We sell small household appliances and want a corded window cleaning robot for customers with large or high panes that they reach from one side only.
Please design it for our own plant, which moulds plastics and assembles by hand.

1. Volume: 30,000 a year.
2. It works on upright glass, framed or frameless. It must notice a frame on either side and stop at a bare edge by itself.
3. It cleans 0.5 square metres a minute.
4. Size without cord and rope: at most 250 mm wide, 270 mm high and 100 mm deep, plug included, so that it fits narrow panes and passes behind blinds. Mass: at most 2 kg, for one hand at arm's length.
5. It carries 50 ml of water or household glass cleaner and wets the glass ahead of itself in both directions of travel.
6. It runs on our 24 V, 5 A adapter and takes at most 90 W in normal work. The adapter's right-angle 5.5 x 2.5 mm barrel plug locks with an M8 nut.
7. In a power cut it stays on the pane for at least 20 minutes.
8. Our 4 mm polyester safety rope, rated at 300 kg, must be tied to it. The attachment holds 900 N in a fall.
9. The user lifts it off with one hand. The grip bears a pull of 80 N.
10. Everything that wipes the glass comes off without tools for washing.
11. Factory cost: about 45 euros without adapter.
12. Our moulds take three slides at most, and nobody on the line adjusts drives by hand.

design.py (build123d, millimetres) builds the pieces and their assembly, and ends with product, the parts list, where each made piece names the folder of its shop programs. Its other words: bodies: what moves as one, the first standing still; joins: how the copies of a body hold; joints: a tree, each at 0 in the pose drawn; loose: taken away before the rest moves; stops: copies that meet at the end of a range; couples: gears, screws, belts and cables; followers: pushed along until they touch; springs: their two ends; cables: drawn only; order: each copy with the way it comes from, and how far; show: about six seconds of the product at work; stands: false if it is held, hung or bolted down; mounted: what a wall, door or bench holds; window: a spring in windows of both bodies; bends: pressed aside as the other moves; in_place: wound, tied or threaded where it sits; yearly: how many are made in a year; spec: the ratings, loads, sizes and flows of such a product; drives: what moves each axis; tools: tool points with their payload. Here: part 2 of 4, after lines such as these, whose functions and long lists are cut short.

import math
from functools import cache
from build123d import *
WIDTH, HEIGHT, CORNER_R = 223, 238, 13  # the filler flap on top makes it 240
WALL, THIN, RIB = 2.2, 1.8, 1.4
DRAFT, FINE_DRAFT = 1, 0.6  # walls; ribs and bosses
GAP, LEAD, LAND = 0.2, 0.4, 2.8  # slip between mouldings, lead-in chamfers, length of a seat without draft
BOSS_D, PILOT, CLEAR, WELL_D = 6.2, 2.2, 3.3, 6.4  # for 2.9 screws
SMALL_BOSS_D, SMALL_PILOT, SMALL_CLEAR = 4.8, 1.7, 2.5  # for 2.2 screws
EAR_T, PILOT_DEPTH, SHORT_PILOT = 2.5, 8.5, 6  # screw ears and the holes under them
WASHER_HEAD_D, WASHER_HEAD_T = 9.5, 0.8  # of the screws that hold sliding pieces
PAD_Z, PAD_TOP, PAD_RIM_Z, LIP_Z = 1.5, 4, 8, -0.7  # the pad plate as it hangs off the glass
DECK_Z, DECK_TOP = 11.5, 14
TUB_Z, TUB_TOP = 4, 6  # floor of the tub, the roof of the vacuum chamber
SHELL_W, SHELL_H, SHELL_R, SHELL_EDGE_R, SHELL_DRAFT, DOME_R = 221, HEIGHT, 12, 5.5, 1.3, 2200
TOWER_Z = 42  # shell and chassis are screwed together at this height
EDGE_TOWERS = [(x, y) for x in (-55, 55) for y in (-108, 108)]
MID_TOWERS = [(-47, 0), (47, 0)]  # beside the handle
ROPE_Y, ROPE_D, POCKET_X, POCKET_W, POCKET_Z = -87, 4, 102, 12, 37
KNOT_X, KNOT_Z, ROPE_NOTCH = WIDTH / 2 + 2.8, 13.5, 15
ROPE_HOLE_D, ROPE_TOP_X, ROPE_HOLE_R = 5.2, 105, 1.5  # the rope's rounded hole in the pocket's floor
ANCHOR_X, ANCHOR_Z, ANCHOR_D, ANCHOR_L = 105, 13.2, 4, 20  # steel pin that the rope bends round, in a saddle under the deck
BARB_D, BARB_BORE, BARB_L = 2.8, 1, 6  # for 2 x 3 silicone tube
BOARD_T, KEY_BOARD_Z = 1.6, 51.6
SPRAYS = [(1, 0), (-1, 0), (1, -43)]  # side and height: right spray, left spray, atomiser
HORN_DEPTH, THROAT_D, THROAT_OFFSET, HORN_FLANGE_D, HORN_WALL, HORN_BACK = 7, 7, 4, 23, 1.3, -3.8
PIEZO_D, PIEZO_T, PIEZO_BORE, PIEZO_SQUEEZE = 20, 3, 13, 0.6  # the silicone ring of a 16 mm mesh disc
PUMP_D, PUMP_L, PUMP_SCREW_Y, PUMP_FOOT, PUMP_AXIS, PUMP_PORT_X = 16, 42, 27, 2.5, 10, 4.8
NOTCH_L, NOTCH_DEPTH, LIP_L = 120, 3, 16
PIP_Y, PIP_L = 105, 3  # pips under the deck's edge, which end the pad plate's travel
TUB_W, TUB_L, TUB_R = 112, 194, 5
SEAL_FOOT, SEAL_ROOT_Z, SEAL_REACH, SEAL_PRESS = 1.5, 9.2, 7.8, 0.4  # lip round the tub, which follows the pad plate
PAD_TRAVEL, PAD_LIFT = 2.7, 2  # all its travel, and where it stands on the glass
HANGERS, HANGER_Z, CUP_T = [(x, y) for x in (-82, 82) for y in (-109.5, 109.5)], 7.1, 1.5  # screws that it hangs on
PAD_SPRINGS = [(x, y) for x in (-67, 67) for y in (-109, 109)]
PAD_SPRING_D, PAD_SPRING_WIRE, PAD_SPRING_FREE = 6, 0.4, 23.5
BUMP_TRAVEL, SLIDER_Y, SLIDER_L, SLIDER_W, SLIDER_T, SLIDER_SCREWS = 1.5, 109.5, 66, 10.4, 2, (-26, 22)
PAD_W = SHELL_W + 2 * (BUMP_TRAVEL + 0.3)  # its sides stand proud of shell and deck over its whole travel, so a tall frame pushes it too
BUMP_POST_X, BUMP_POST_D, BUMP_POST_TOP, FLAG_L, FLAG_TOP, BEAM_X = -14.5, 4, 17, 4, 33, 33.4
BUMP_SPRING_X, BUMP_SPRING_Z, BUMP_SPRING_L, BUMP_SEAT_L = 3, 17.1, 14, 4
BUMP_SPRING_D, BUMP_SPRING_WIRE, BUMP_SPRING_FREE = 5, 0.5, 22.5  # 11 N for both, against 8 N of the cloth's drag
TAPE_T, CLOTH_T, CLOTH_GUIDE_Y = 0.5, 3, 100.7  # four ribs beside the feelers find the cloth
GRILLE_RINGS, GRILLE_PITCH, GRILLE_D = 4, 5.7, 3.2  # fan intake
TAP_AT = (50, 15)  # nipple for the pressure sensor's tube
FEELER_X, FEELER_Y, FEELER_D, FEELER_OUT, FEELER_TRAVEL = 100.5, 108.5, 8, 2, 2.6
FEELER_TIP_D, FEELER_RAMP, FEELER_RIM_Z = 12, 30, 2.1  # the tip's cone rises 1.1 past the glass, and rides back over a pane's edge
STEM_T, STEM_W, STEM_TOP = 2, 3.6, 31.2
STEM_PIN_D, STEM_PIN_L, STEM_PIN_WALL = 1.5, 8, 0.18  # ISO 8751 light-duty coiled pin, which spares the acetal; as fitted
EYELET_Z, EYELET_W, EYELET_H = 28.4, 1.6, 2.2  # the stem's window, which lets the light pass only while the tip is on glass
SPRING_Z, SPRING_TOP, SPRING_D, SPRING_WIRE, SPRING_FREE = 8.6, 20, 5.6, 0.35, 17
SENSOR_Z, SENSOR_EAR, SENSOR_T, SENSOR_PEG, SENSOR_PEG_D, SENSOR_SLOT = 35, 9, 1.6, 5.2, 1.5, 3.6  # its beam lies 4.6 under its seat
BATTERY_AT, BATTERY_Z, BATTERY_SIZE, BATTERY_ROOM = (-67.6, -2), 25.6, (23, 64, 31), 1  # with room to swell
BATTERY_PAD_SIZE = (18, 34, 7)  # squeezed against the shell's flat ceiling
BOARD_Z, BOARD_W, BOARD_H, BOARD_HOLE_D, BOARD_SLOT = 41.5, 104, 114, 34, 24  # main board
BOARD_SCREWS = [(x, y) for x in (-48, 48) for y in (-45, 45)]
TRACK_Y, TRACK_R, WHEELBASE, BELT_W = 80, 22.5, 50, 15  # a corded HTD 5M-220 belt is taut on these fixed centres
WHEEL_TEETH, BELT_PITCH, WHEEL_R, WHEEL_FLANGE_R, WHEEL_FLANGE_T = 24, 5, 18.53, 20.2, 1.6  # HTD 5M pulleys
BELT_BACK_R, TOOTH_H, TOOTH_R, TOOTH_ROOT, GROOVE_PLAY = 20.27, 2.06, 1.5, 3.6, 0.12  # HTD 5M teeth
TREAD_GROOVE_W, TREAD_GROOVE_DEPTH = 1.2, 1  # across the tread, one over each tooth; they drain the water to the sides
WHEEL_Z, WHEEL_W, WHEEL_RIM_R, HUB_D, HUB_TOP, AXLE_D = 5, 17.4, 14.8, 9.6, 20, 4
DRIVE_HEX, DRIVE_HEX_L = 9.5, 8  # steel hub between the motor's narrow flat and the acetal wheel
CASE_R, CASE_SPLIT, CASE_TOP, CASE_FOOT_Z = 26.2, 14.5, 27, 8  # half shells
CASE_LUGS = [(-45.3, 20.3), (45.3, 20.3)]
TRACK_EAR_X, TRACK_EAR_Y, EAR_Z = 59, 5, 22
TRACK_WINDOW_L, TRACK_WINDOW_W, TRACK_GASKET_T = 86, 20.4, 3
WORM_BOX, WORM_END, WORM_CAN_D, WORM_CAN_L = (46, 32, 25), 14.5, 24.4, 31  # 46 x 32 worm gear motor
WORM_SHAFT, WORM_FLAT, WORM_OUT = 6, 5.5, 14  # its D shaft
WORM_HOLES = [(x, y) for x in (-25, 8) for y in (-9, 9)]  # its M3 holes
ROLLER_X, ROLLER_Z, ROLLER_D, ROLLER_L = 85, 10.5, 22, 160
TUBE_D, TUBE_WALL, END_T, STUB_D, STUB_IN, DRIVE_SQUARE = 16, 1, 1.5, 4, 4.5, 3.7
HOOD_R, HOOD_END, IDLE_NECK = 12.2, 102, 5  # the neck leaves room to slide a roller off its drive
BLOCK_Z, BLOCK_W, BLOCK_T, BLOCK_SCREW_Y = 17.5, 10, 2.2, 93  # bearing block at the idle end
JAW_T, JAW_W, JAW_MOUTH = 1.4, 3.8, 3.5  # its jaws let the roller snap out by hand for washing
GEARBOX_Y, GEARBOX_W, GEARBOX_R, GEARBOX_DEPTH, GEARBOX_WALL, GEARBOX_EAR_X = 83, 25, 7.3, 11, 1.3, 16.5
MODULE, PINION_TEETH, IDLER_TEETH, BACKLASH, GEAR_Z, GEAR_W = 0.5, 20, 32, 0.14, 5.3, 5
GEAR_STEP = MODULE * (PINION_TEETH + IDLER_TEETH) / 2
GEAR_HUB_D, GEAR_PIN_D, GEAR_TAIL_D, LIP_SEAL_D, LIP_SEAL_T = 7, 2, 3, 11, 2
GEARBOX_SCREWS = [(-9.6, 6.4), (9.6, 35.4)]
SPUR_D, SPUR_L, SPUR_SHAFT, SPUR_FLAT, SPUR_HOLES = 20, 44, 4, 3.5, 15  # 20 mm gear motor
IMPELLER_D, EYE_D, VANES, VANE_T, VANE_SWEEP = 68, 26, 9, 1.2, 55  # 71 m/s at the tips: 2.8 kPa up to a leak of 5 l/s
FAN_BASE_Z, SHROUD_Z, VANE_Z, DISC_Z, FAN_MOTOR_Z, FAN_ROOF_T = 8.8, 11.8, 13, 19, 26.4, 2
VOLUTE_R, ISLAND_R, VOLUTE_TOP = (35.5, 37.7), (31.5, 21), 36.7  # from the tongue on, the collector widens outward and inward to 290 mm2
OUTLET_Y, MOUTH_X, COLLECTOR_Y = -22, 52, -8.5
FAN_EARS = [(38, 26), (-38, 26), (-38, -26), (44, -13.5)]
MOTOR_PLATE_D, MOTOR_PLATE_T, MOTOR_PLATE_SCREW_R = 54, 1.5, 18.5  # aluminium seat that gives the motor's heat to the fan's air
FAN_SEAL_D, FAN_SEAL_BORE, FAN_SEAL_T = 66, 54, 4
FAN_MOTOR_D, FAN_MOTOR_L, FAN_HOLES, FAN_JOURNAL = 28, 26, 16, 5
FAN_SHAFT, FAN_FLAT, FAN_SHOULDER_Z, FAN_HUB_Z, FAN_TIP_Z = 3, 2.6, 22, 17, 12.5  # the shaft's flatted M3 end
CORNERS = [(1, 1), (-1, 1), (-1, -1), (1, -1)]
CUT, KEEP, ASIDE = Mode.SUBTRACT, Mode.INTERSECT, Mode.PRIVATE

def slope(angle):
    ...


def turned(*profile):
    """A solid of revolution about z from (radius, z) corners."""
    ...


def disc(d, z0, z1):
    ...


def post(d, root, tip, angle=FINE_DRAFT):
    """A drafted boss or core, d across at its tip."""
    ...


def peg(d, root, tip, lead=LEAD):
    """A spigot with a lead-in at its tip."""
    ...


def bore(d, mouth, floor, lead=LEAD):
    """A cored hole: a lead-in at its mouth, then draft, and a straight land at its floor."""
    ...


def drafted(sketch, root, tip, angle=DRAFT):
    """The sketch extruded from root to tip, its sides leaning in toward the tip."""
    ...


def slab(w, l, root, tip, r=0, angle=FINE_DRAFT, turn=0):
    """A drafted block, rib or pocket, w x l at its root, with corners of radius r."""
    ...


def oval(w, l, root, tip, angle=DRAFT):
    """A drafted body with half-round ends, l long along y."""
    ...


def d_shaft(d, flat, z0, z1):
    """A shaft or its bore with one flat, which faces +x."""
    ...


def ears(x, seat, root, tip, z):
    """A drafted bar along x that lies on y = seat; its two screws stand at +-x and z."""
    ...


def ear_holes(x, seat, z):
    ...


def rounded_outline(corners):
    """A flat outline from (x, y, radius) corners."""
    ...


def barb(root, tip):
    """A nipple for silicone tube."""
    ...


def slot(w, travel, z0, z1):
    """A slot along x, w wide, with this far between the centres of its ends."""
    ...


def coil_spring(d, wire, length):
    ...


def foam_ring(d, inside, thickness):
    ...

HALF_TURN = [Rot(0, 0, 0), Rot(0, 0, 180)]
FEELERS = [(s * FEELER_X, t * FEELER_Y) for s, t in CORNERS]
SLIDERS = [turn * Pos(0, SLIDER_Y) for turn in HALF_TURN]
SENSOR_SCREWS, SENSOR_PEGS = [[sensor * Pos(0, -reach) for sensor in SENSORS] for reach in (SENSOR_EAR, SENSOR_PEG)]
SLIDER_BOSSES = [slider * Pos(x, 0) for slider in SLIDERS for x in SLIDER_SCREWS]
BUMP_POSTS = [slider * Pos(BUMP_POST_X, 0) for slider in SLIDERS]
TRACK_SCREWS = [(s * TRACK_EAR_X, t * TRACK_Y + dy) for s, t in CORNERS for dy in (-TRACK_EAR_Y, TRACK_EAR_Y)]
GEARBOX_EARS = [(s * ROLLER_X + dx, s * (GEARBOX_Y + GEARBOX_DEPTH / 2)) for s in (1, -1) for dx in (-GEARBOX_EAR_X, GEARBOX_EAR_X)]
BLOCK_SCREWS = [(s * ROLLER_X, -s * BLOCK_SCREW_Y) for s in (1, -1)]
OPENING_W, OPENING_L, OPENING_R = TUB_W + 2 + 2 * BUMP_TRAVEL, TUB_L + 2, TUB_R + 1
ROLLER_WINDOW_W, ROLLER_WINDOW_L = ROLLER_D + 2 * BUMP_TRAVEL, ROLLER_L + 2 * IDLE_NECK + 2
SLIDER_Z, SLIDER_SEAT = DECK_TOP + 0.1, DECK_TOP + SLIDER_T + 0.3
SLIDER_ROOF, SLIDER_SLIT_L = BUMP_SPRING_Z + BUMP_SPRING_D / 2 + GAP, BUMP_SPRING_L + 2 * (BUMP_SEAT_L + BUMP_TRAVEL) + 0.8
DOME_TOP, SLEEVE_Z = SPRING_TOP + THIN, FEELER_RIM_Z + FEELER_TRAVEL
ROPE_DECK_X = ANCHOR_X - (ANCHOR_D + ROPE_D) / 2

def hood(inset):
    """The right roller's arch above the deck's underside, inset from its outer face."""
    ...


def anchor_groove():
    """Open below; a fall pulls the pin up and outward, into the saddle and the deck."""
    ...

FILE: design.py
def make_chassis():
    lip_w, lip_h, lip_r = SHELL_W - 2 * (WALL + GAP), SHELL_H - 2 * (WALL + GAP), SHELL_R - WALL - GAP
    bay_w, bay_l, bay_top = BATTERY_SIZE[0] + BATTERY_ROOM, BATTERY_SIZE[1] + 2 * GAP, BATTERY_Z + 12
    saddle_top, chute_top, chute_x = ANCHOR_Z + ANCHOR_D / 2 + 2, POCKET_Z - WALL - GAP, ROPE_DECK_X - ROPE_HOLE_D / 2
    front_x = ROPE_TOP_X + ROPE_HOLE_D / 2
    with BuildPart() as chassis:
        # deck, with the lip that finds the shell, the skirts that close the gap to the pad plate, and the pips that stop it
        with BuildSketch(Plane.XY.offset(DECK_Z)):
            RectangleRounded(SHELL_W, SHELL_H + 0.4, SHELL_R)
            with GridLocations(0, HEIGHT + 2, 1, 2):
                RectangleRounded(NOTCH_L, 2 * (NOTCH_DEPTH - 0.6), 1, mode=CUT)
        extrude(amount=DECK_TOP - DECK_Z)
        with BuildSketch(Plane.XY.offset(DECK_TOP)):
            RectangleRounded(lip_w, lip_h, lip_r)
            RectangleRounded(lip_w - 2 * RIB, lip_h - 2 * RIB, lip_r - RIB, mode=CUT)
            with Locations(*[(side * lip_w / 2, y) for side, y in SPRAYS]):
                Rectangle(10, HORN_FLANGE_D + 2, mode=CUT)
        extrude(amount=2)
        with GridLocations(WIDTH - 6 - 2 * BUMP_TRAVEL, 0, 2, 1):
            add(slab(RIB + GAP, 2 * (-ROPE_Y - ANCHOR_L / 2 - 2), DECK_Z, PAD_RIM_Z - 0.6))
        with GridLocations(NOTCH_L / 2 + 14, HEIGHT - 2 * NOTCH_DEPTH - 6, 2, 2):
            add(slab(NOTCH_L / 2 - 20, RIB + GAP, DECK_Z, PAD_RIM_Z - 0.6))
        with GridLocations(SHELL_W - 2, 2 * PIP_Y, 2, 2):
            add(slab(2, PIP_L, DECK_Z, PAD_RIM_Z + PAD_TRAVEL, 0, 0))
        # tub of the vacuum chamber, the rib that grips its seal, and the seats of the fan
        with BuildSketch(mode=ASIDE) as rib:
            for out, mode in ((SEAL_FOOT - GAP + RIB, Mode.ADD), (SEAL_FOOT - GAP, CUT)):
                RectangleRounded(TUB_W + 2 * out, TUB_L + 2 * out, TUB_R + out, mode=mode)
        add(drafted(rib.sketch, DECK_Z, SEAL_ROOT_Z + 0.4))
        add(slab(TUB_W, TUB_L, DECK_Z, TUB_Z, TUB_R, DRAFT))
        add(slab(TUB_W - 4, TUB_L - 4, DECK_TOP, TUB_TOP, TUB_R - 2, DRAFT), mode=CUT)
        with BuildSketch(Plane.XY.offset(TUB_TOP)):
            Circle(FAN_SEAL_BORE / 2 - GAP)
            Circle(FAN_SEAL_BORE / 2 - GAP - RIB, mode=CUT)
        extrude(amount=1.5)
        with PolarLocations(FAN_SEAL_D / 2 + 3, 3, start_angle=60):
            add(slab(4, RIB + GAP, TUB_TOP, FAN_BASE_Z))
        # towers, posts, domes and sleeves
        for places, d, root, top in ((EDGE_TOWERS, WELL_D + 3, DECK_TOP, TOWER_Z), (MID_TOWERS, WELL_D + 3, TUB_TOP, TOWER_Z),
                                     (BOARD_SCREWS, BOSS_D, TUB_TOP, BOARD_Z), (FAN_EARS, BOSS_D, TUB_TOP, FAN_MOTOR_Z),
                                     (TRACK_SCREWS + GEARBOX_EARS, BOSS_D, DECK_TOP, EAR_Z), (SENSOR_SCREWS, SMALL_BOSS_D, DECK_TOP, SENSOR_Z),
                                     (SENSOR_PEGS, SENSOR_PEG_D + 2.4, DECK_TOP, SENSOR_Z), (FEELERS, SPRING_D + 4, DECK_TOP, DOME_TOP),
                                     (FEELERS, FEELER_D + 3.3, DECK_Z, SLEEVE_Z), (HANGERS, BOSS_D, DECK_Z, HANGER_Z),
                                     (HANGERS, BOSS_D, DECK_TOP, HANGER_Z + PILOT_DEPTH + 1.5), (SLIDER_BOSSES, BOSS_D, DECK_TOP, SLIDER_SEAT),
                                     (SLIDER_BOSSES, BOSS_D, DECK_Z, SLIDER_SEAT - PILOT_DEPTH)):
            with Locations(*places):
                add(post(d, root, top))
        with Locations(*PAD_SPRINGS):
            add(post(PAD_SPRING_D + 3.4, DECK_TOP, DOME_TOP, 7))
        with Locations(*[slider * Pos(BUMP_SPRING_X, 0) for slider in SLIDERS]):
            with GridLocations(BUMP_SPRING_L + BUMP_SEAT_L, 0, 2, 1):
                add(slab(BUMP_SEAT_L, RIB, DECK_TOP, BUMP_SPRING_Z + BUMP_SPRING_D / 2 - GAP))  # seats of a slider's spring
        with Locations(TAP_AT):
            add(barb(TUB_TOP, DECK_TOP))
        # battery bay
        with Locations(BATTERY_AT):
            with GridLocations(0, bay_l + RIB + GAP, 1, 2):
                add(slab(bay_w - 8, RIB + GAP, DECK_TOP, bay_top))
            with GridLocations(bay_w + RIB + GAP, bay_l - 9, 2, 2):
                add(slab(RIB + GAP, 7, DECK_TOP, bay_top))
            with GridLocations(0, bay_l - 9, 1, 2):
                add(slab(bay_w + RIB, RIB + GAP, DECK_TOP, BATTERY_Z))
        # saddle of the anchor pin, and the chute that leads the rope's end from the shell's hole down behind the pin
        with Locations((ANCHOR_X - 0.3, ROPE_Y)):
            add(slab(ANCHOR_D + 2.6, ANCHOR_L + 2 * (RIB + GAP), DECK_TOP, saddle_top))
        with Locations((chute_x - RIB / 2, ROPE_Y)):
            add(slab(RIB + GAP, ROPE_HOLE_D + 2 * RIB, DECK_TOP, chute_top))
        with Locations(((chute_x - RIB + front_x) / 2, ROPE_Y)):
            with GridLocations(0, ROPE_HOLE_D + RIB + GAP, 1, 2):
                add(slab(front_x - chute_x + RIB, RIB + GAP, DECK_TOP, chute_top))
        with BuildPart():
            with BuildSketch(Plane.XZ.offset(-ROPE_Y)):
                Polygon((ANCHOR_X - 1.4, saddle_top), (front_x, saddle_top), (front_x - GAP, chute_top - 4), (front_x - GAP - 1, chute_top - 4), align=None)
            extrude(amount=RIB, both=True)
            with Locations((ANCHOR_X, ROPE_Y)):
                add(slab(2 * ROPE_HOLE_D, RIB + GAP, saddle_top, chute_top), mode=KEEP)
        # roller hoods: the slot for the gearbox at one end, the seat of the bearing block at the other
        with Locations(*HALF_TURN):
            add(hood(0))
            add(hood(THIN), mode=CUT)
            with Locations((ROLLER_X, GEARBOX_Y + 6.8)):
                add(slab(2 * GEARBOX_R + 0.6, 14.2, DECK_Z, DECK_TOP, 0, 0), mode=CUT)
            with Locations((ROLLER_X, GEARBOX_Y - 1, ROLLER_Z)):
                Cylinder(GEAR_HUB_D / 2 + 0.4, 4, rotation=(90, 0, -90), mode=CUT)
            with Locations((ROLLER_X, -BLOCK_SCREW_Y)):
                add(post(SMALL_BOSS_D, ROLLER_Z + HOOD_R + 0.5, BLOCK_Z))
                with Locations((0, 1)):
                    with GridLocations(BLOCK_W + RIB + 2 * GAP, 0, 2, 1):
                        add(slab(RIB, 12, ROLLER_Z + HOOD_R - 0.6, BLOCK_Z - 2))
        # holes
        for places, d, mouth, depth in ((BOARD_SCREWS, PILOT, BOARD_Z, -PILOT_DEPTH), (FAN_EARS, PILOT, FAN_MOTOR_Z, -PILOT_DEPTH),
                                        (TRACK_SCREWS + GEARBOX_EARS, PILOT, EAR_Z, -PILOT_DEPTH), (SLIDER_BOSSES, PILOT, SLIDER_SEAT, -PILOT_DEPTH),
                                        (SENSOR_SCREWS, SMALL_PILOT, SENSOR_Z, -SHORT_PILOT), (SENSOR_PEGS, SENSOR_PEG_D + GAP, SENSOR_Z, -3),
                                        (HANGERS, PILOT, HANGER_Z, PILOT_DEPTH), (BLOCK_SCREWS, SMALL_PILOT, BLOCK_Z, SHORT_PILOT - 0.5)):
            with Locations(*places):
                add(bore(d, mouth, mouth + depth, 0.3), mode=CUT)
        for places, d, root, top in ((EDGE_TOWERS, WELL_D, DECK_Z, TOWER_Z - WALL), (MID_TOWERS, WELL_D, TUB_Z, TOWER_Z - WALL),
                                     (BOARD_SCREWS, CLEAR, TUB_Z, BOARD_Z - PILOT_DEPTH - WALL), (FAN_EARS, CLEAR, TUB_Z, FAN_MOTOR_Z - PILOT_DEPTH - WALL),
                                     (SENSOR_SCREWS, SMALL_CLEAR, DECK_Z, SENSOR_Z - SHORT_PILOT - WALL), (FEELERS, SPRING_D + 0.6, DECK_Z, SPRING_TOP)):
            with Locations(*places):
                add(post(d, root, top), mode=CUT)
        with Locations(*EDGE_TOWERS, *MID_TOWERS):
            add(disc(CLEAR, TOWER_Z - WALL, TOWER_Z), mode=CUT)
        with Locations(*FEELERS):
            add(bore(FEELER_D + 0.3, SLEEVE_Z, DECK_Z, 0.3), mode=CUT)
            add(slab(STEM_T + 0.55, STEM_W + 0.55, SPRING_TOP, DOME_TOP, 0, 0), mode=CUT)
        with Locations(*PAD_SPRINGS):
            add(post(PAD_SPRING_D + 0.4, DECK_Z, SPRING_TOP, 7), mode=CUT)  # flared, so that the spring can lean with a bump
        with Locations(*BUMP_POSTS):
            add(slot(BUMP_POST_D + 0.9, 2 * BUMP_TRAVEL, DECK_Z, DECK_TOP), mode=CUT)
        with Locations(TAP_AT):
            add(post(BARB_BORE, TUB_Z, DECK_TOP), mode=CUT)
        with Locations((ROPE_DECK_X + 0.3, ROPE_Y)):
            add(slab(ROPE_HOLE_D - 0.2, ROPE_HOLE_D - 0.2, saddle_top, DECK_Z), mode=CUT)
        add(anchor_groove(), mode=CUT)
        with BuildSketch(Plane.XY.offset(TUB_Z)):
            with GridLocations(0, 2 * TRACK_Y, 1, 2):
                RectangleRounded(TRACK_WINDOW_L, TRACK_WINDOW_W, 2)
            for ring in range(1, GRILLE_RINGS + 1):
                with PolarLocations(ring * GRILLE_PITCH, 6 * ring):
                    Circle(GRILLE_D / 2)
        extrude(amount=TUB_TOP - TUB_Z, mode=CUT)
    return chassis.part


def pad_body(width, inset, root, tip, angle=DRAFT):
    """The pad plate's outline with its two notches, inset from its edge."""
    with BuildSketch(mode=ASIDE) as plan:
        RectangleRounded(width - 2 * inset, HEIGHT - 2 * inset, CORNER_R - inset)
        with GridLocations(0, HEIGHT + 10, 1, 2):
            RectangleRounded(NOTCH_L + 2 * inset, 2 * (NOTCH_DEPTH + inset) + 10, 0.6 + inset, mode=CUT)
        fillet([v for v in plan.vertices() if abs(v.Y) > HEIGHT / 2 - inset - 0.1 and abs(v.X) < NOTCH_L / 2 + inset + 0.1], 2.3 - inset)
    return drafted(plan.sketch, root, tip, angle)


def make_pad_plate():
    well_w, hanger_w = WASHER_HEAD_D + 2 * GAP, BOSS_D + 0.5
    with BuildPart() as plate:
        add(pad_body(PAD_W, 0, PAD_Z, PAD_RIM_Z))
        add(pad_body(WIDTH, THIN, PAD_TOP, PAD_RIM_Z, -DRAFT), mode=CUT)
        with BuildSketch(Plane.XY.offset(LIP_Z)):  # corner lips that meet a window's frame
            RectangleRounded(PAD_W, HEIGHT, CORNER_R)
            RectangleRounded(PAD_W - 2 * THIN, HEIGHT - 2 * THIN, CORNER_R - THIN, mode=CUT)
            Rectangle(WIDTH - 2 * LIP_L, HEIGHT + 2, mode=CUT)
            Rectangle(PAD_W + 2, HEIGHT - 2 * LIP_L, mode=CUT)
            with GridLocations(2 * FEELER_X, 2 * CLOTH_GUIDE_Y + RIB, 2, 2):
                Rectangle(FEELER_TIP_D, RIB)
        extrude(amount=PAD_Z - LIP_Z)
        with GridLocations(2 * ROLLER_X, 0, 2, 1):
            with GridLocations(ROLLER_WINDOW_W + 0.6 + RIB, 0, 2, 1):
                add(slab(RIB, ROLLER_L, PAD_TOP, PAD_TOP + 3))  # splash ribs beside the rollers
        with Locations(*HANGERS):  # cups that hang on the screws' washer heads; their slots end the bumper's travel
            add(Rot(0, 0, 90) * oval(well_w + 3.2, well_w + 3.2 + 2 * BUMP_TRAVEL, PAD_TOP, HANGER_Z + CUP_T))
            add(Rot(0, 0, 90) * oval(well_w + GAP, well_w + GAP + 2 * BUMP_TRAVEL, PAD_Z, HANGER_Z), mode=CUT)
            add(slot(hanger_w, BOSS_D + 2 * BUMP_TRAVEL - hanger_w, HANGER_Z, HANGER_Z + CUP_T), mode=CUT)
        with Locations(*PAD_SPRINGS):
            add(peg(PAD_SPRING_D - 2 * PAD_SPRING_WIRE - 2 * GAP, PAD_TOP, PAD_TOP + 1.8, 0.6))
        with Locations(*BUMP_POSTS):
            add(post(BUMP_POST_D, PAD_TOP, BUMP_POST_TOP))
        chamfer(plate.edges().group_by(Axis.Z)[-1], 0.8)
        with BuildSketch(Plane.XY.offset(PAD_Z)):
            RectangleRounded(OPENING_W, OPENING_L, OPENING_R)
            with GridLocations(2 * ROLLER_X, 0, 2, 1):
                RectangleRounded(ROLLER_WINDOW_W, ROLLER_WINDOW_L, 2)
                RectangleRounded(2 * (GEARBOX_R + BUMP_TRAVEL) + 1, 2 * (GEARBOX_Y + GEARBOX_DEPTH) + 9, 2)
            with Locations(*FEELERS):
                SlotCenterToCenter(2 * BUMP_TRAVEL, FEELER_TIP_D + 0.6)
        extrude(amount=PAD_TOP - PAD_Z, mode=CUT)
        with Locations((WIDTH / 2, ROPE_Y)):
            add(slab(8, ROPE_NOTCH, PAD_TOP + GAP, PAD_RIM_Z, 0, -3), mode=CUT)  # the rope's way out
    return plate.part


def make_bump_slider():
    """Holds its spring in a pocket; the chassis' two seats reach in through a slit, so the spring is squeezed either way."""
    top = SLIDER_Z + SLIDER_T
    with BuildPart() as slider:
        add(slab(SLIDER_L, SLIDER_W, SLIDER_Z, top, 1, 0))
        with Locations((BUMP_SPRING_X, 0)):
            add(slab(BUMP_SPRING_L + 2 * THIN, BUMP_SPRING_D + 3.6, top, SLIDER_ROOF + RIB, 1))
            add(slab(BUMP_SPRING_L + 0.1, BUMP_SPRING_D + 0.5, SLIDER_Z, SLIDER_ROOF), mode=CUT)
            add(slab(SLIDER_SLIT_L, RIB + 0.9, SLIDER_Z, SLIDER_ROOF), mode=CUT)
        with Locations(((SLIDER_L - FLAG_L) / 2, 0)):
            add(slab(FLAG_L, SENSOR_SLOT - 1.4, top, FLAG_TOP))
        with Locations((BUMP_POST_X, 0)):
            add(post(BUMP_POST_D + 3.4, top, BUMP_POST_TOP + 1))
            add(bore(BUMP_POST_D + 0.35, SLIDER_Z, BUMP_POST_TOP + 1, 0.6), mode=CUT)
        with Locations(*[(x, 0) for x in SLIDER_SCREWS]):
            add(slot(BOSS_D + 0.7, 2 * BUMP_TRAVEL, SLIDER_Z, top), mode=CUT)
    return slider.part


def make_bump_spring():
    return coil_spring(BUMP_SPRING_D, BUMP_SPRING_WIRE, BUMP_SPRING_L)


def make_pad_spring():
    return coil_spring(PAD_SPRING_D, PAD_SPRING_WIRE, SPRING_TOP - PAD_TOP)


def rectangle(w, l, r, x=0, y=0):
    return [(x + s * w / 2, y + t * l / 2, r) for s, t in CORNERS]


def cloth_outlines():
    """Corners of the cloth's edge and of its three windows; those for the rollers reach on under gearbox and bearing block."""
    x, y, notch = WIDTH / 2 - 1.5, HEIGHT / 2 - 0.5, HEIGHT / 2 - NOTCH_DEPTH - 0.6
    cut_x, cut_y = FEELER_X - FEELER_TIP_D / 2 - BUMP_TRAVEL - 0.5, CLOTH_GUIDE_Y - 0.1
    side, end, tab, tab_end = ROLLER_WINDOW_W / 2, ROLLER_WINDOW_L / 2, 6, GEARBOX_Y + GEARBOX_DEPTH + 3

    def mirrored(quarter, middle=0):
        return [(middle + s * a, t * b, r) for s, t in CORNERS for a, b, r in quarter[::s * t]]

    edge = mirrored([(x, cut_y, 2), (cut_x, cut_y, 2), (cut_x, y, 2), (NOTCH_L / 2 + 1, y, 1), (NOTCH_L / 2 + 1, notch, 1)])
    rollers = [mirrored([(side, end, 2), (tab, end, 2), (tab, tab_end, 3)], s * ROLLER_X) for s in (-1, 1)]
    return edge, [rectangle(OPENING_W, OPENING_L, OPENING_R), *rollers]


def cut_sheet(outlines, thickness, holes=()):
    edge, windows = outlines
    with BuildPart() as sheet:
        with BuildSketch():
            add(rounded_outline(edge))
            for window in windows:
                add(rounded_outline(window), mode=CUT)
            for at, d in holes:
                with Locations(at):
                    Circle(d / 2, mode=CUT)
        extrude(amount=thickness)
    return sheet.part


TAPE_HOLES = [(at, WASHER_HEAD_D + 0.5) for at in HANGERS]
TRACK_GASKET = rectangle(TUB_W - 6, 2 * CASE_SPLIT - 0.4, 2.5), [rectangle(TRACK_WINDOW_L + 6, TRACK_WINDOW_W + GAP, 2)]
BATTERY_PAD = rectangle(*BATTERY_PAD_SIZE[:2], 2), []


def make_cloth():
    return cut_sheet(cloth_outlines(), CLOTH_T)


def make_hook_tape():
    return cut_sheet(cloth_outlines(), TAPE_T, TAPE_HOLES)


def round_tub(*steps):
    """A solid through outlines that follow the tub: each so far outside it, at its height."""
    with BuildPart(mode=ASIDE) as body:
        for out, z in steps:
            with BuildSketch(Plane.XY.offset(z)):
                RectangleRounded(TUB_W + 2 * out, TUB_L + 2 * out, TUB_R + out)
        loft(ruled=True)
    return body.part


SEAL_TIP_Z = PAD_TOP - SEAL_PRESS


def make_chamber_seal():
    """The lip points outward, so the air outside presses it on the pad plate."""
    with BuildPart() as seal:
        add(round_tub((SEAL_FOOT, DECK_Z), (SEAL_FOOT, SEAL_ROOT_Z), (SEAL_REACH, SEAL_TIP_Z + 0.7), (SEAL_REACH, SEAL_TIP_Z)))
        add(round_tub((0, DECK_Z), (0, SEAL_ROOT_Z), (SEAL_REACH - 0.6, SEAL_TIP_Z)), mode=CUT)
    return seal.part


def make_track_gasket():
    return cut_sheet(TRACK_GASKET, TRACK_GASKET_T)


def make_battery_pad():
    return cut_sheet(BATTERY_PAD, BATTERY_PAD_SIZE[2])


def make_fan_seal():
    return foam_ring(FAN_SEAL_D, FAN_SEAL_BORE, FAN_SEAL_T)


STEM_PIN_Z = DOME_TOP + STEM_PIN_D / 2


def stem_holes():
    """Across the stem: the window for the light, and the hole for the pin that the feeler hangs on."""
    return [Plane((0, 0, EYELET_Z), x_dir=(0, 1, 0), z_dir=(1, 0, 0)) * slab(EYELET_W, EYELET_H, -STEM_T, STEM_T, 0.3, 0),
            Plane((0, 0, STEM_PIN_Z), z_dir=(1, 0, 0)) * disc(STEM_PIN_D, -STEM_T, STEM_T)]


def make_feeler():
    r, flat, skin = FEELER_TIP_D / 2, 0.6, 1.6
    cone_top, taper = (r - flat) * slope(FEELER_RAMP) - FEELER_OUT, 2 * (STEM_TOP - FEELER_RIM_Z) * slope(FINE_DRAFT)
    with BuildPart() as feeler:
        add(turned((0, FEELER_RIM_Z), (r, FEELER_RIM_Z), (r, cone_top), (flat, -FEELER_OUT), (0, -FEELER_OUT)))
        fillet(feeler.edges().group_by(Axis.Z)[0], 2)
        add(turned((0, FEELER_RIM_Z), (r - skin, FEELER_RIM_Z), (0, FEELER_RIM_Z - skin)), mode=CUT)
        with BuildPart():  # four fins run in the chassis' sleeve and seat the spring
            for turn in (0, 90):
                add(slab(FEELER_TIP_D, RIB + GAP, 0, SPRING_Z, turn=turn))
            add(post(FEELER_D - 0.1, 0, SPRING_Z), mode=KEEP)
        add(slab(STEM_T + taper, STEM_W + taper, 0, STEM_TOP))
        chamfer(feeler.edges().group_by(Axis.Z)[-1], 0.3)
        add(stem_holes(), mode=CUT)
    return feeler.part


def make_feeler_spring():
    return coil_spring(SPRING_D, SPRING_WIRE, SPRING_TOP - SPRING_Z)


def board_outline():
    """Corners of the main board: notched for the two towers, open below for the fan motor and the handle's tubes."""
    x, y, notch = BOARD_W / 2, BOARD_H / 2, MID_TOWERS[1][0] - 6.5
    motor, slot = BOARD_HOLE_D / 2, BOARD_SLOT / 2
    half = [(slot, -y, 2), (x, -y, 3), (x, -6.5, 1.5), (notch, -6.5, 3), (notch, 6.5, 3), (x, 6.5, 1.5), (x, y, 3)]
    inner = [(-slot, -motor, 2), (-motor, -slot, 2), (-motor, motor, 14), (motor, motor, 14), (motor, -slot, 2), (slot, -motor, 2)]
    return half + [(-a, b, r) for a, b, r in half[::-1]] + inner


def make_main_board():
    return cut_sheet((board_outline(), []), BOARD_T, [(at, 3.2) for at in BOARD_SCREWS])


# ================================================================ track module
AXLES = [(WHEELBASE / 2, 0), (-WHEELBASE / 2, 0)]  # drive wheel, idler
TRACK_SEAT, PIN_END = EAR_Z - TRACK_R, CASE_TOP - 0.8


def case_outline(inset):
    """A half shell's side: round over both wheels, open toward the glass."""
    r, foot = CASE_R - inset, CASE_FOOT_Z - TRACK_R - 2 * bool(inset)
    with BuildSketch(mode=ASIDE) as side:
        with Locations((0, (r + foot) / 2)):
            Rectangle(WHEELBASE + 2 * r, r - foot)
        fillet(side.vertices().group_by(Axis.Y)[-1], r)
    return side.sketch


def track_half(back, floor):
    """What both half shells share: the wall from the split to the back, and two ears."""
    way = math.copysign(1, back - CASE_SPLIT)
    with BuildPart() as half:
        add(drafted(case_outline(0), CASE_SPLIT, back, FINE_DRAFT))
        add(ears(TRACK_EAR_X, TRACK_SEAT, CASE_SPLIT, CASE_SPLIT + way * (TRACK_EAR_Y + 4), CASE_SPLIT + way * TRACK_EAR_Y))
        add(drafted(case_outline(WALL), CASE_SPLIT, floor), mode=CUT)
        add(ear_holes(TRACK_EAR_X, TRACK_SEAT, CASE_SPLIT + way * TRACK_EAR_Y), mode=CUT)
    return half.part


def make_track_inner_shell():
    with BuildPart() as shell:
        add(track_half(0, 2))
        with BuildSketch(mode=ASIDE) as tongue:  # seals the split
            add(case_outline(WALL - 1))
            add(case_outline(WALL), mode=CUT)
            add(case_outline(0), mode=KEEP)
        add(drafted(tongue.sketch, CASE_SPLIT, CASE_SPLIT + 1.2, 3))
        with Locations(*CASE_LUGS):
            add(post(BOSS_D, CASE_SPLIT, CASE_SPLIT - PILOT_DEPTH))
            add(bore(PILOT, CASE_SPLIT, CASE_SPLIT - PILOT_DEPTH, 0.3), mode=CUT)
        with Locations(AXLES[1]):
            add(disc(AXLE_D + 4, 2, WHEEL_Z - 0.1))
            add(bore(AXLE_D - 0.05, WHEEL_Z - 0.1, 2), mode=CUT)
        with Locations(AXLES[0]):
            add(disc(12, 2, WHEEL_Z - GAP))  # takes the wheel's side thrust
            add(bore(10.3, 0, 1, 0.3), mode=CUT)  # centres the gear motor's bush
            add(disc(WORM_SHAFT + 1.2, 1, WHEEL_Z), mode=CUT)
            with Locations(*WORM_HOLES):
                add(disc(3.4, 0, 2), mode=CUT)
    return shell.part


def make_track_outer_shell():
    with BuildPart() as shell:
        add(track_half(CASE_TOP, CASE_TOP - 2))
        with Locations(*CASE_LUGS):
            add(post(BOSS_D + 0.1, CASE_SPLIT, CASE_SPLIT + EAR_T, 2))
            add(post(WELL_D - 0.6, CASE_TOP, CASE_SPLIT + EAR_T, DRAFT), mode=CUT)
            add(disc(CLEAR - 0.2, CASE_SPLIT, CASE_TOP), mode=CUT)
        add(drafted(case_outline(WALL - 1.1), CASE_SPLIT, CASE_SPLIT + 1.4, 3), mode=CUT)
        with Locations(*AXLES):
            add(post(AXLE_D + 3.4, CASE_TOP - 2, HUB_TOP + 0.3))
            add(disc(AXLE_D + 4, CASE_TOP, CASE_TOP + 0.8))
            add(bore(AXLE_D - 0.05, HUB_TOP + 0.3, PIN_END), mode=CUT)
    return shell.part


def belt_tooth(play=0.0):
    """An HTD 5M tooth, or with play its groove; it stands on x = 0 and points toward -x."""
    centre = TOOTH_R - TOOTH_H
    with BuildSketch(mode=ASIDE) as tooth:
        with BuildLine():
            crown = CenterArc((centre, 0), TOOTH_R + play, 110, 140)
            Polyline(crown @ 1, (0.4, -TOOTH_ROOT / 2 - 0.15 - play), (0.4, TOOTH_ROOT / 2 + 0.15 + play), crown @ 0)
        make_face()
    return tooth.sketch


def track_wheel(hub_from, hub_to):
    """Toothed rim with a flange at z = 0, a middle web, eight ribs and a hub."""
    web, half_draft = WHEEL_W / 2, (WHEEL_W - WHEEL_FLANGE_T) / 2 * slope(FINE_DRAFT)
    with BuildPart() as wheel:
        add(post(2 * (WHEEL_R - half_draft), WHEEL_FLANGE_T, WHEEL_W))
        with PolarLocations(WHEEL_R, WHEEL_TEETH):
            add(drafted(belt_tooth(GROOVE_PLAY + half_draft), WHEEL_W, WHEEL_FLANGE_T, FINE_DRAFT), mode=CUT)
        add(disc(2 * WHEEL_FLANGE_R, 0, WHEEL_FLANGE_T))
        add(post(2 * WHEEL_RIM_R - 0.4, 0, web - 0.8), mode=CUT)
        add(post(2 * WHEEL_RIM_R - 0.4, WHEEL_W, web + 0.8), mode=CUT)
        for end in (hub_from, hub_to):
            add(post(HUB_D, web, end))
            with PolarLocations((WHEEL_RIM_R + HUB_D / 2) / 2, 8):
                add(slab(WHEEL_RIM_R - HUB_D / 2 + 1.2, 1.2, web, end + math.copysign(1.2, web - end)))
    return wheel.part


def make_wheel_flange():
    """A wheel's second flange; its spigot is the shear joint for the weld."""
    with BuildPart() as flange:
        add(disc(2 * WHEEL_FLANGE_R, 0, WHEEL_FLANGE_T))
        add(peg(2 * WHEEL_RIM_R - 0.25, 0, -1.5, 0.3))
        add(disc(2 * WHEEL_RIM_R - 3, -1.5, WHEEL_FLANGE_T), mode=CUT)
    return flange.part


def make_drive_hub():
    with BuildPart() as hub:
        with BuildSketch():
            RegularPolygon(DRIVE_HEX / 2, 6, major_radius=False, rotation=30)
            fillet(vertices(), 0.6)
        extrude(amount=DRIVE_HEX_L - 0.1)
        add(d_shaft(WORM_SHAFT + 0.06, WORM_FLAT + 0.06, 0, DRIVE_HEX_L), mode=CUT)
    return hub.part


def make_drive_wheel():
    with BuildSketch(mode=ASIDE) as socket:
        RegularPolygon((DRIVE_HEX + 0.3) / 2, 6, major_radius=False, rotation=30)
    with BuildPart() as wheel:
        add(track_wheel(0, HUB_TOP - WHEEL_Z))
        add(post(DRIVE_HEX + 4.5, WHEEL_W / 2, 0))
        add(drafted(socket.sketch, 0, DRIVE_HEX_L, FINE_DRAFT), mode=CUT)
        add(disc(WORM_SHAFT + 0.3, DRIVE_HEX_L, WORM_OUT - WHEEL_Z + 0.1), mode=CUT)
        add(bore(AXLE_D + 0.2, HUB_TOP - WHEEL_Z, WORM_OUT - WHEEL_Z), mode=CUT)
    return wheel.part


def make_idler_wheel():
    with BuildPart() as wheel:
        add(track_wheel(GAP, HUB_TOP - WHEEL_Z))
        add([bore(AXLE_D + 0.2, end, WHEEL_W / 2) for end in (GAP, HUB_TOP - WHEEL_Z)], mode=CUT)
    return wheel.part


def belt_places():
    """One place for each tooth round both wheels, x pointing outward."""
    places = []
    for turn in HALF_TURN:
        places += [turn * Pos(*AXLES[0]) * Rot(0, 0, k * 360 / WHEEL_TEETH - 90) * Pos(WHEEL_R, 0) for k in range(WHEEL_TEETH // 2)]
        places += [turn * Pos(WHEELBASE / 2 - k * BELT_PITCH, WHEEL_R) * Rot(0, 0, 90) for k in range(WHEELBASE // BELT_PITCH)]
    return places

def make_belt_ring():
    with BuildPart() as ring:
        with BuildSketch():
            SlotCenterToCenter(WHEELBASE, 2 * BELT_BACK_R)
            SlotCenterToCenter(WHEELBASE, 2 * WHEEL_R, mode=CUT)
            with Locations(*belt_places()):
                add(belt_tooth())
        extrude(amount=BELT_W)
    return ring.part


def make_tread():
    with BuildPart() as tread:
        with BuildSketch():
            SlotCenterToCenter(WHEELBASE, 2 * TRACK_R)
            SlotCenterToCenter(WHEELBASE, 2 * BELT_BACK_R, mode=CUT)
            with Locations(*[place * Pos(TRACK_R - WHEEL_R, 0) for place in belt_places()]):
                Rectangle(2 * TREAD_GROOVE_DEPTH, TREAD_GROOVE_W, mode=CUT)
        extrude(amount=BELT_W)
    return tread.part


# ================================================================ roller and its gearbox
GEARBOX_SEAT = EAR_Z - ROLLER_Z
GEAR_AXES = [(0, k * GEAR_STEP) for k in range(3)]  # roller gear, idler, pinion


def gear_outline(teeth, turn=0):
    """Involute teeth, 20 degrees; one points along x before the turn."""
    pitch_r, angle = MODULE * teeth / 2, math.radians(20)
    base_r, root_r, tip_r = pitch_r * math.cos(angle), pitch_r - 1.25 * MODULE, pitch_r + MODULE

    def flank(r, tooth, side):
        roll = math.acos(min(base_r / r, 1))
        half = (math.pi * MODULE / 2 - BACKLASH / 2) / (2 * pitch_r) + math.tan(angle) - angle - math.tan(roll) + roll
        at = math.radians(turn + tooth * 360 / teeth) + side * half
        return r * math.cos(at), r * math.sin(at)

    edges = []
    for k in range(teeth):
        edges += [Edge.make_three_point_arc(*[flank(r, k, -1) for r in (root_r, pitch_r, tip_r)]), Edge.make_line(flank(tip_r, k, -1), flank(tip_r, k, 1)),
                  Edge.make_three_point_arc(*[flank(r, k, 1) for r in (tip_r, pitch_r, root_r)]), Edge.make_line(flank(root_r, k, 1), flank(root_r, k + 1, -1))]
    return Face(Wire(edges))


def make_pinion():
    with BuildPart() as gear:
        extrude(gear_outline(PINION_TEETH), amount=GEAR_W, dir=(0, 0, 1))
        add(d_shaft(SPUR_SHAFT + 0.1, SPUR_FLAT + 0.1, 0, GEAR_W), mode=CUT)
        add(bore(SPUR_SHAFT + 0.1, 0, 0.5), mode=CUT)
    return gear.part


def make_idler_gear():
    with BuildPart() as gear:
        extrude(gear_outline(IDLER_TEETH, 180 / IDLER_TEETH), amount=GEAR_W, dir=(0, 0, 1))
        for face in (0, GEAR_W - 1.6):
            with BuildSketch(Plane.XY.offset(face)):
                Circle(MODULE * IDLER_TEETH / 2 - 2.1)
                Circle(GEAR_PIN_D / 2 + 1.5, mode=CUT)
            extrude(amount=1.6, mode=CUT)
        add(bore(GEAR_PIN_D + GAP, 0, GEAR_W, 0.3), mode=CUT)
    return gear.part


def make_roller_gear():
    with BuildPart() as gear:
        extrude(gear_outline(PINION_TEETH), amount=GEAR_W, dir=(0, 0, 1))
        add(peg(GEAR_HUB_D, 0, -GEAR_Z, 0.3))
        add(peg(GEAR_TAIL_D, GEAR_W, GEAR_W + 2.3, 0.3))
        add(slab(DRIVE_SQUARE + GAP, DRIVE_SQUARE + GAP, -GEAR_Z, GEAR_W - 1.6, 0.3), mode=CUT)
        add(turned((0, -GEAR_Z), (2.7, -GEAR_Z), (0, 2.7 - GEAR_Z)), mode=CUT)
    return gear.part


def gearbox_outline(inset):
    shoulder, top = DECK_TOP - ROLLER_Z + GAP + inset, 2 * GEAR_STEP + GEARBOX_W / 2 - inset
    with BuildSketch(mode=ASIDE) as side:
        with Locations((0, (shoulder + top) / 2)):
            RectangleRounded(GEARBOX_W - 2 * inset, top - shoulder, 3 - inset)
        with Locations((0, GEAR_STEP / 2)):
            SlotCenterToCenter(GEAR_STEP, 2 * (GEARBOX_R - inset), rotation=90)
    return side.sketch


def make_gear_case():
    with BuildPart() as case:
        add(drafted(gearbox_outline(0), GEARBOX_DEPTH, 0, FINE_DRAFT))
        add(ears(GEARBOX_EAR_X, GEARBOX_SEAT, GEARBOX_DEPTH, 1.5, GEARBOX_DEPTH / 2))
        with BuildPart(mode=CUT):
            add(drafted(gearbox_outline(GEARBOX_WALL), GEARBOX_DEPTH, 2, FINE_DRAFT))
            with Locations(*GEARBOX_SCREWS):
                add(post(SMALL_BOSS_D, 2, GEARBOX_DEPTH), mode=CUT)
            add(disc(2 * GEARBOX_R - 1, 2, GEAR_Z - 0.3), mode=CUT)
            with Locations(GEAR_AXES[1]):
                add(disc(GEAR_PIN_D + 3, 2, GEAR_Z - 0.3), mode=CUT)
        add(bore(LIP_SEAL_D - 0.2, 0, LIP_SEAL_T, 0.3), mode=CUT)
        add(bore(GEAR_HUB_D + 0.2, GEAR_Z - 0.3, LIP_SEAL_T, 0.3), mode=CUT)
        with Locations(GEAR_AXES[1]):
            add(bore(GEAR_PIN_D - 0.025, GEAR_Z - 0.3, 2, 0.3), mode=CUT)
        with Locations(GEAR_AXES[2]):
            add(bore(7.2, 0, 2, 0.3), mode=CUT)  # centres the gear motor's bush
            with GridLocations(SPUR_HOLES, 0, 2, 1):
                add(disc(2.8, 0, 2), mode=CUT)
        with Locations(*GEARBOX_SCREWS):
            add(bore(SMALL_PILOT, GEARBOX_DEPTH, 2, 0.3), mode=CUT)
        add(ear_holes(GEARBOX_EAR_X, GEARBOX_SEAT, GEARBOX_DEPTH / 2), mode=CUT)
    return case.part


def make_gear_lid():
    with BuildPart() as lid:
        add(drafted(gearbox_outline(0), 0, THIN, 0))
        with Locations((GEARBOX_SCREWS[1][0], GEARBOX_SCREWS[0][1] + 0.4), (GEARBOX_SCREWS[0][0], GEARBOX_SCREWS[1][1] - 0.1)):
            add(peg(2.9, 0, -1.5))  # find the case's free corners
        for at, d in ((GEAR_AXES[0], GEAR_TAIL_D + 0.2), (GEAR_AXES[1], GEAR_PIN_D + 0.05)):
            with Locations(at):
                add(disc(d + 3, -0.4, THIN + 0.9))
                add(bore(d, -0.4, THIN - 0.1, 0.3), mode=CUT)
        with Locations(*GEARBOX_SCREWS):
            add(disc(SMALL_CLEAR, 0, THIN), mode=CUT)
    return lid.part


TUBE_L = ROLLER_L - 2 * END_T


def roller_cap():
    """The plug that both ends share; z = 0 is the tube's end."""
    inside = TUBE_D - 2 * TUBE_WALL
    with BuildPart() as cap:
        add(disc(TUBE_D, 0, END_T))
        add(peg(inside - 0.25, 0, -7, 0.5))
        add(post(inside - 3, -7, 0), mode=CUT)
    return cap.part


def make_drive_cap():
    shoulder = GEARBOX_Y - TUBE_L / 2 - 0.3
    with BuildPart() as cap:
        add(roller_cap())
        add(disc(GEAR_HUB_D - 0.6, END_T, shoulder))
        add(slab(DRIVE_SQUARE, DRIVE_SQUARE, shoulder, shoulder + STUB_IN, 0.4))
        chamfer(cap.edges().group_by(Axis.Z)[-1], 0.3)
        add(post(3, 0, shoulder - 1.4), mode=CUT)
    return cap.part


def make_idle_cap():
    shoulder = END_T + IDLE_NECK
    with BuildPart() as cap:
        add(roller_cap())
        add(post(GEAR_HUB_D - 0.6, END_T, shoulder))
        add(peg(STUB_D, shoulder, shoulder + STUB_IN))
        add(post(3, 0, shoulder - 1.4), mode=CUT)
    return cap.part


def tube(d, inside, length):
    with BuildPart() as piece:
        with BuildSketch():
            Circle(d / 2)
            Circle(inside / 2, mode=CUT)
        extrude(amount=length / 2, both=True)
    return piece.part


def make_roller_tube():
    return tube(TUBE_D, TUBE_D - 2 * TUBE_WALL, TUBE_L)


def make_roller_sleeve():
    return tube(ROLLER_D, TUBE_D + 0.05, TUBE_L)


BLOCK_FACE = BLOCK_SCREW_Y - ROLLER_L / 2 - IDLE_NECK - GAP  # from the screw to the face beside the roller's neck
JAW_TIP_Z = ROLLER_Z - 3


def block_bore():
    """The room between the jaws: a saddle that bears the roller, a slit each side of it, and a mouth with a lead-in."""
    inside, root, r = STUB_D + GAP, BLOCK_Z - BLOCK_T, (STUB_D + GAP) / 2
    catch = ROLLER_Z - math.sqrt(r * r - JAW_MOUTH ** 2 / 4)
    with BuildPart() as room:
        with BuildSketch(Plane.XZ.offset(-BLOCK_FACE - 0.1)):
            with Locations((0, ROLLER_Z)):
                Circle(r)
            with Locations(*[(side * (r - 0.45), (root + ROLLER_Z) / 2) for side in (-1, 1)]):
                Rectangle(0.9, root - ROLLER_Z)
            Polygon((JAW_MOUTH / 2, catch), (-JAW_MOUTH / 2, catch), (-inside / 2 - LEAD, JAW_TIP_Z), (inside / 2 + LEAD, JAW_TIP_Z), align=None)
        extrude(amount=JAW_W + GAP)
    return room.part


def make_roller_block():
    with BuildPart() as block:
        with Locations((0, (BLOCK_FACE - 3.4) / 2)):
            add(slab(BLOCK_W, BLOCK_FACE + 3.4, BLOCK_Z, BLOCK_Z - BLOCK_T, 1, 0))
        with Locations((0, BLOCK_FACE - JAW_W / 2)):
            add(slab(STUB_D + GAP + 2 * JAW_T, JAW_W, BLOCK_Z - BLOCK_T, JAW_TIP_Z))
        add(block_bore(), mode=CUT)
        add(disc(SMALL_CLEAR, BLOCK_Z - BLOCK_T, BLOCK_Z), mode=CUT)
    return block.part


# ================================================================ fan
def spiral(radii, out, start_y):
    """Three arcs that run anticlockwise from y = start_y on the right to the bottom; the radius changes evenly between the two radii."""
    first, last = radii[0] + out, radii[1] + out
    start = math.degrees(math.asin(start_y / first))
    points = [Vector(first + (last - first) * k / 6, 0).rotate(Axis.Z, start + (270 - start) * k / 6) for k in range(7)]
    return [Edge.make_three_point_arc(*points[k:k + 3]) for k in (0, 2, 4)]


def fan_plan(out, mouth=MOUTH_X):
    """The volute's outline: a spiral, and a straight outlet toward +x."""
    arcs = spiral(VOLUTE_R, out, OUTLET_Y + out)
    with BuildSketch(mode=ASIDE) as plan:
        with BuildLine():
            add(arcs)
            Polyline(arcs[-1] @ 1, (mouth, -VOLUTE_R[1] - out), (mouth, OUTLET_Y + out), arcs[0] @ 0)
        make_face()
    return plan.sketch


def island(out):
    """The low middle of the housing, which the raised collector winds round."""
    arcs = spiral(ISLAND_R, out, COLLECTOR_Y + out)
    with BuildSketch(mode=ASIDE) as plan:
        with BuildLine():
            add(arcs)
            Polyline(arcs[-1] @ 1, (MOUTH_X + 5, -ISLAND_R[1] - out), (MOUTH_X + 5, COLLECTOR_Y + out), arcs[0] @ 0)
        make_face()
    return plan.sketch


FAN_FLOOR, FAN_ROOF, MOTOR_PLATE_Z = FAN_BASE_Z + THIN, FAN_MOTOR_Z + FAN_ROOF_T, FAN_MOTOR_Z - MOTOR_PLATE_T
MOTOR_PLATE_SCREWS = [tuple(Vector(MOTOR_PLATE_SCREW_R, 0).rotate(Axis.Z, 70 + 120 * k))[:2] for k in range(3)]
MOTOR_PLATE_HOLES = [((0, 0), 8.2), *[((side * FAN_HOLES / 2, 0), 3.2) for side in (-1, 1)], *[(at, SMALL_CLEAR) for at in MOTOR_PLATE_SCREWS]]


def make_fan_housing():
    top = VOLUTE_TOP + THIN
    with BuildPart() as housing:
        add([drafted(fan_plan(THIN), FAN_MOTOR_Z, end, FINE_DRAFT)[0] for end in (FAN_FLOOR, top)])
        add(drafted(island(-THIN), top, FAN_ROOF, FINE_DRAFT), mode=CUT)
        with BuildSketch(Plane.XY.offset(FAN_MOTOR_Z)):
            for x, y in FAN_EARS:
                SlotCenterPoint((0.85 * x, 0.85 * y), (x, y), 8)
        extrude(amount=FAN_ROOF_T)
        with Locations(*MOTOR_PLATE_SCREWS):
            add(post(SMALL_BOSS_D, FAN_ROOF, FAN_MOTOR_Z + SHORT_PILOT + 1.2))
        with BuildPart(mode=CUT):
            add(drafted(fan_plan(0, MOUTH_X + 1), FAN_FLOOR, VOLUTE_TOP, FINE_DRAFT))
            add(drafted(island(0), VOLUTE_TOP, FAN_MOTOR_Z, FINE_DRAFT), mode=CUT)
        add(bore(FAN_MOTOR_D + 1, FAN_MOTOR_Z, FAN_ROOF), mode=CUT)  # the motor touches only its aluminium plate
        with Locations(*MOTOR_PLATE_SCREWS):
            add(bore(SMALL_PILOT + 0.1, FAN_MOTOR_Z, FAN_MOTOR_Z + SHORT_PILOT, 0.3), mode=CUT)
        with Locations(*FAN_EARS):
            add(disc(CLEAR, FAN_MOTOR_Z, FAN_ROOF), mode=CUT)
    return housing.part


def make_motor_plate():
    with BuildPart() as plate:
        with BuildSketch():
            Circle(MOTOR_PLATE_D / 2)
            for at, d in MOTOR_PLATE_HOLES:
                with Locations(at):
                    Circle(d / 2, mode=CUT)
        extrude(amount=MOTOR_PLATE_T)
    return plate.part


def make_fan_base():
    """Held between the housing and the chassis, so it comes off for cleaning."""
    with BuildPart() as base:
        add(drafted(fan_plan(THIN), FAN_BASE_Z, FAN_FLOOR, 0))
        with BuildSketch(Plane.XY.offset(FAN_FLOOR)):  # tongue that finds the housing
            add(fan_plan(-0.1, MOUTH_X - 1))
            add(fan_plan(-1.1), mode=CUT)
        extrude(amount=0.8)
        add(disc(EYE_D + 2.4, FAN_FLOOR, VANE_Z - 0.2))  # runs inside the shroud's eye
        add(bore(EYE_D, FAN_BASE_Z, VANE_Z, 1.2), mode=CUT)
    return base.part


def make_impeller():
    inner, outer = EYE_D / 2 + 3, IMPELLER_D / 2 - 0.7
    with BuildSketch(mode=ASIDE) as vane:  # swept back against the anticlockwise turn
        with BuildLine(mode=ASIDE) as spine:
            ThreePointArc(*[Vector(r, 0).rotate(Axis.Z, -share * VANE_SWEEP) for r, share in ((inner, 0), ((inner + outer) / 2, 0.6), (outer, 1))])
        SlotArc(spine.edge(), VANE_T)
    with BuildPart() as impeller:
        add(disc(IMPELLER_D, DISC_Z, DISC_Z + RIB))
        with BuildSketch(Plane.XY.offset(DISC_Z + RIB)):  # land that is pared when the welded rotor is balanced to G6.3
            Circle(IMPELLER_D / 2 - 3)
            Circle(IMPELLER_D / 2 - 5, mode=CUT)
        extrude(amount=1)
        with PolarLocations(0, VANES):
            add(drafted(vane.sketch, DISC_Z, VANE_Z, FINE_DRAFT))
        add(post(7, DISC_Z, FAN_HUB_Z, 8))
        add(disc(7.6, DISC_Z, FAN_SHOULDER_Z))
        add(d_shaft(FAN_SHAFT + 0.05, FAN_FLAT + 0.05, FAN_HUB_Z, FAN_SHOULDER_Z), mode=CUT)
        add(bore(FAN_SHAFT + 0.05, FAN_SHOULDER_Z, FAN_SHOULDER_Z - 0.4, 0.3), mode=CUT)
    return impeller.part


def make_impeller_shroud():
    eye = EYE_D / 2 + 1.7
    with BuildPart() as shroud:
        with BuildSketch(Plane.XZ):  # its inner rim sits snugly between the vanes' ends, and centres it
            Polygon((eye, SHROUD_Z - 0.5), (eye + 1.2, SHROUD_Z - 0.5), (eye + 1.7, SHROUD_Z), (IMPELLER_D / 2, SHROUD_Z), (IMPELLER_D / 2, VANE_Z),
                    (eye + 0.75, VANE_Z), (eye + 0.75, VANE_Z + 0.5), (eye, VANE_Z + 0.5), align=None)
        revolve(axis=Axis.Z)
    return shroud.part


# ================================================================ bought parts
def pan_screw(d, length, head_d, head_h, point=0.0):
    with BuildPart() as screw:
        tip = [(0.1 * d, -length), (d / 2, point - length)] if point else [(0.4 * d, -length), (d / 2, 0.1 * d - length)]
        add(turned((0, -length), *tip, (d / 2, 0), (head_d / 2, 0), (head_d / 2, 0.55 * head_h), (0.33 * head_d, head_h), (0, head_h)))
        with BuildSketch(Plane.XY.offset(head_h)):
            Rectangle(0.5 * head_d, 0.13 * head_d)
            Rectangle(0.13 * head_d, 0.5 * head_d)
        extrude(amount=-0.6 * head_h, mode=CUT)
    return screw.part


def make_washer_head_screw():
    with BuildPart() as screw:
        add(pan_screw(2.9, 8, 5.5, 2.4, 2.3))
        add(disc(WASHER_HEAD_D, 0, WASHER_HEAD_T))
    return screw.part


def dowel(d, length):
    with BuildPart() as pin:
        add(disc(d, 0, length))
        chamfer(pin.edges().filter_by(GeomType.CIRCLE), 0.1 * d)
    return pin.part


def make_feeler_pin():
    with BuildPart() as pin:
        Cylinder(STEM_PIN_D / 2, STEM_PIN_L)
        chamfer(pin.edges().filter_by(GeomType.CIRCLE), STEM_PIN_WALL / 2)
        Cylinder(STEM_PIN_D / 2 - STEM_PIN_WALL, STEM_PIN_L, mode=CUT)
    return pin.part


def tags(apart):
    """A motor's two solder tags, standing down from z = 0."""
    return [Solid.make_box(2.4, 0.5, 3, Plane((-1.2, side * apart / 2 - 0.25, -3))) for side in (-1, 1)]


WORM_TAIL = WORM_END - WORM_BOX[0] - WORM_CAN_L


def make_track_motor():
    length, width, height = WORM_BOX
    with BuildPart() as motor:
        with Locations((WORM_END - length / 2, 0)):
            add(slab(length, width, 0, -height, 3, 0))
        add(disc(10, 0, 0.8))
        with Locations(Location((WORM_TAIL, 0, -height / 2), (0, 90, 0))):
            add(disc(WORM_CAN_D, 0, WORM_CAN_L))
            add(disc(WORM_CAN_D - 2, -3.5, -2))  # encoder board
            add(disc(5, -2, 0))
            add(disc(11, -6.5, -3.5))  # its magnet
        add(disc(WORM_SHAFT + 0.1, 2 - height, 1), mode=CUT)
        with Locations(*WORM_HOLES):
            add(disc(3, -5, 0), mode=CUT)
    return motor.part


def output_shaft(d, flat, inside, flat_from, end):
    with BuildPart() as shaft:
        add(peg(d, inside, end, 0.3))
        with Locations((flat, 0, (flat_from + end) / 2)):
            Box(d, d, abs(end - flat_from), mode=CUT)
    return shaft.part


def make_track_motor_shaft():
    return output_shaft(WORM_SHAFT, WORM_FLAT, 2.2 - WORM_BOX[2], 3, WORM_OUT)


def make_roller_motor():
    with BuildPart() as motor:
        add(disc(SPUR_D, -18, 0))
        add(disc(SPUR_D, -SPUR_L, -18) & slab(SPUR_D, 15.4, -18, -SPUR_L, 0, 0))
        add(disc(7, 0, 0.6))
        with Locations((0, 0, -SPUR_L)):
            add(tags(10))
        add(disc(SPUR_SHAFT + 0.1, -8, 1), mode=CUT)
        with GridLocations(SPUR_HOLES, 0, 2, 1):
            add(disc(2.5, -4, 0), mode=CUT)
    return motor.part


def make_roller_motor_shaft():
    return output_shaft(SPUR_SHAFT, SPUR_FLAT, -7.8, GEAR_Z, GEAR_Z + GEAR_W)


def make_fan_motor():
    with BuildPart() as motor:
        add(peg(FAN_MOTOR_D, 0, FAN_MOTOR_L, 1))
        add(disc(8, -1.5, 0))
        add(disc(FAN_JOURNAL + 0.1, -2, FAN_MOTOR_L - 3), mode=CUT)
        with GridLocations(FAN_HOLES, 0, 2, 1):
            add(disc(3, 0, 5), mode=CUT)
    return motor.part


def make_fan_motor_shaft():
    shoulder = FAN_SHOULDER_Z - FAN_MOTOR_Z
    with BuildPart() as shaft:
        add(disc(FAN_JOURNAL, shoulder, FAN_MOTOR_L - 3.2))
        add(output_shaft(FAN_SHAFT, FAN_FLAT, shoulder, shoulder, FAN_TIP_Z - FAN_MOTOR_Z))
    return shaft.part


def make_impeller_nut():
    with BuildPart() as nut:
        with BuildSketch():
            RegularPolygon(5.5 / 2, 6, major_radius=False)
        extrude(amount=2.4)
        add(turned((0, 2.4), (2.6, 2.4), (2.6, 3.5), (2.2, 4), (0, 4)))
        add(disc(FAN_SHAFT, 0, 4), mode=CUT)
    return nut.part


def make_pump():
    with BuildPart() as pump:
        add(slab(10, 2 * PUMP_SCREW_Y + 8, 0, PUMP_FOOT, 3, 0))
        with Locations((0, -PUMP_L / 4)):
            add(slab(PUMP_D, PUMP_L / 2, PUMP_FOOT, PUMP_FOOT + PUMP_D, 2, 0))
        with Locations(Location((0, PUMP_L / 2, PUMP_AXIS), (90, 0, 0))):
            add(disc(PUMP_D - 0.5, 0, PUMP_L / 2))
            add(tags(9))
            with GridLocations(2 * PUMP_PORT_X, 0, 2, 1):
                add(barb(PUMP_L, PUMP_L + BARB_L))
                add(disc(BARB_BORE, PUMP_L - 2, PUMP_L + BARB_L), mode=CUT)
        with GridLocations(0, 2 * PUMP_SCREW_Y, 1, 2):
            add(disc(CLEAR, 0, PUMP_FOOT), mode=CUT)
    return pump.part


def make_piezo_disc():
    with BuildPart() as piezo:
        add(disc(PIEZO_D, -PIEZO_T / 2, PIEZO_T / 2))
        add([disc(PIEZO_BORE, side * 0.3, side * PIEZO_T / 2) for side in (-1, 1)], mode=CUT)
    return piezo.part


def make_edge_sensor():
    """Slotted light barrier, its slot downward, with one ear and a locating peg toward -y."""
    with BuildPart() as sensor:
        with Locations((0, 0.5 - SENSOR_EAR / 2)):
            add(slab(5, SENSOR_EAR + 4, 0, SENSOR_T, 1, 0))
        with Locations((0, -SENSOR_PEG)):
            add(peg(SENSOR_PEG_D, 0, -2, 0.3))
        add(slab(10, 4.5, SENSOR_T, -8, 0, 0))
        add(slab(SENSOR_SLOT, 6, -1, -8, 0, 0), mode=CUT)
        with Locations((0, -SENSOR_EAR)):
            add(disc(SMALL_CLEAR, 0, SENSOR_T), mode=CUT)
    return sensor.part
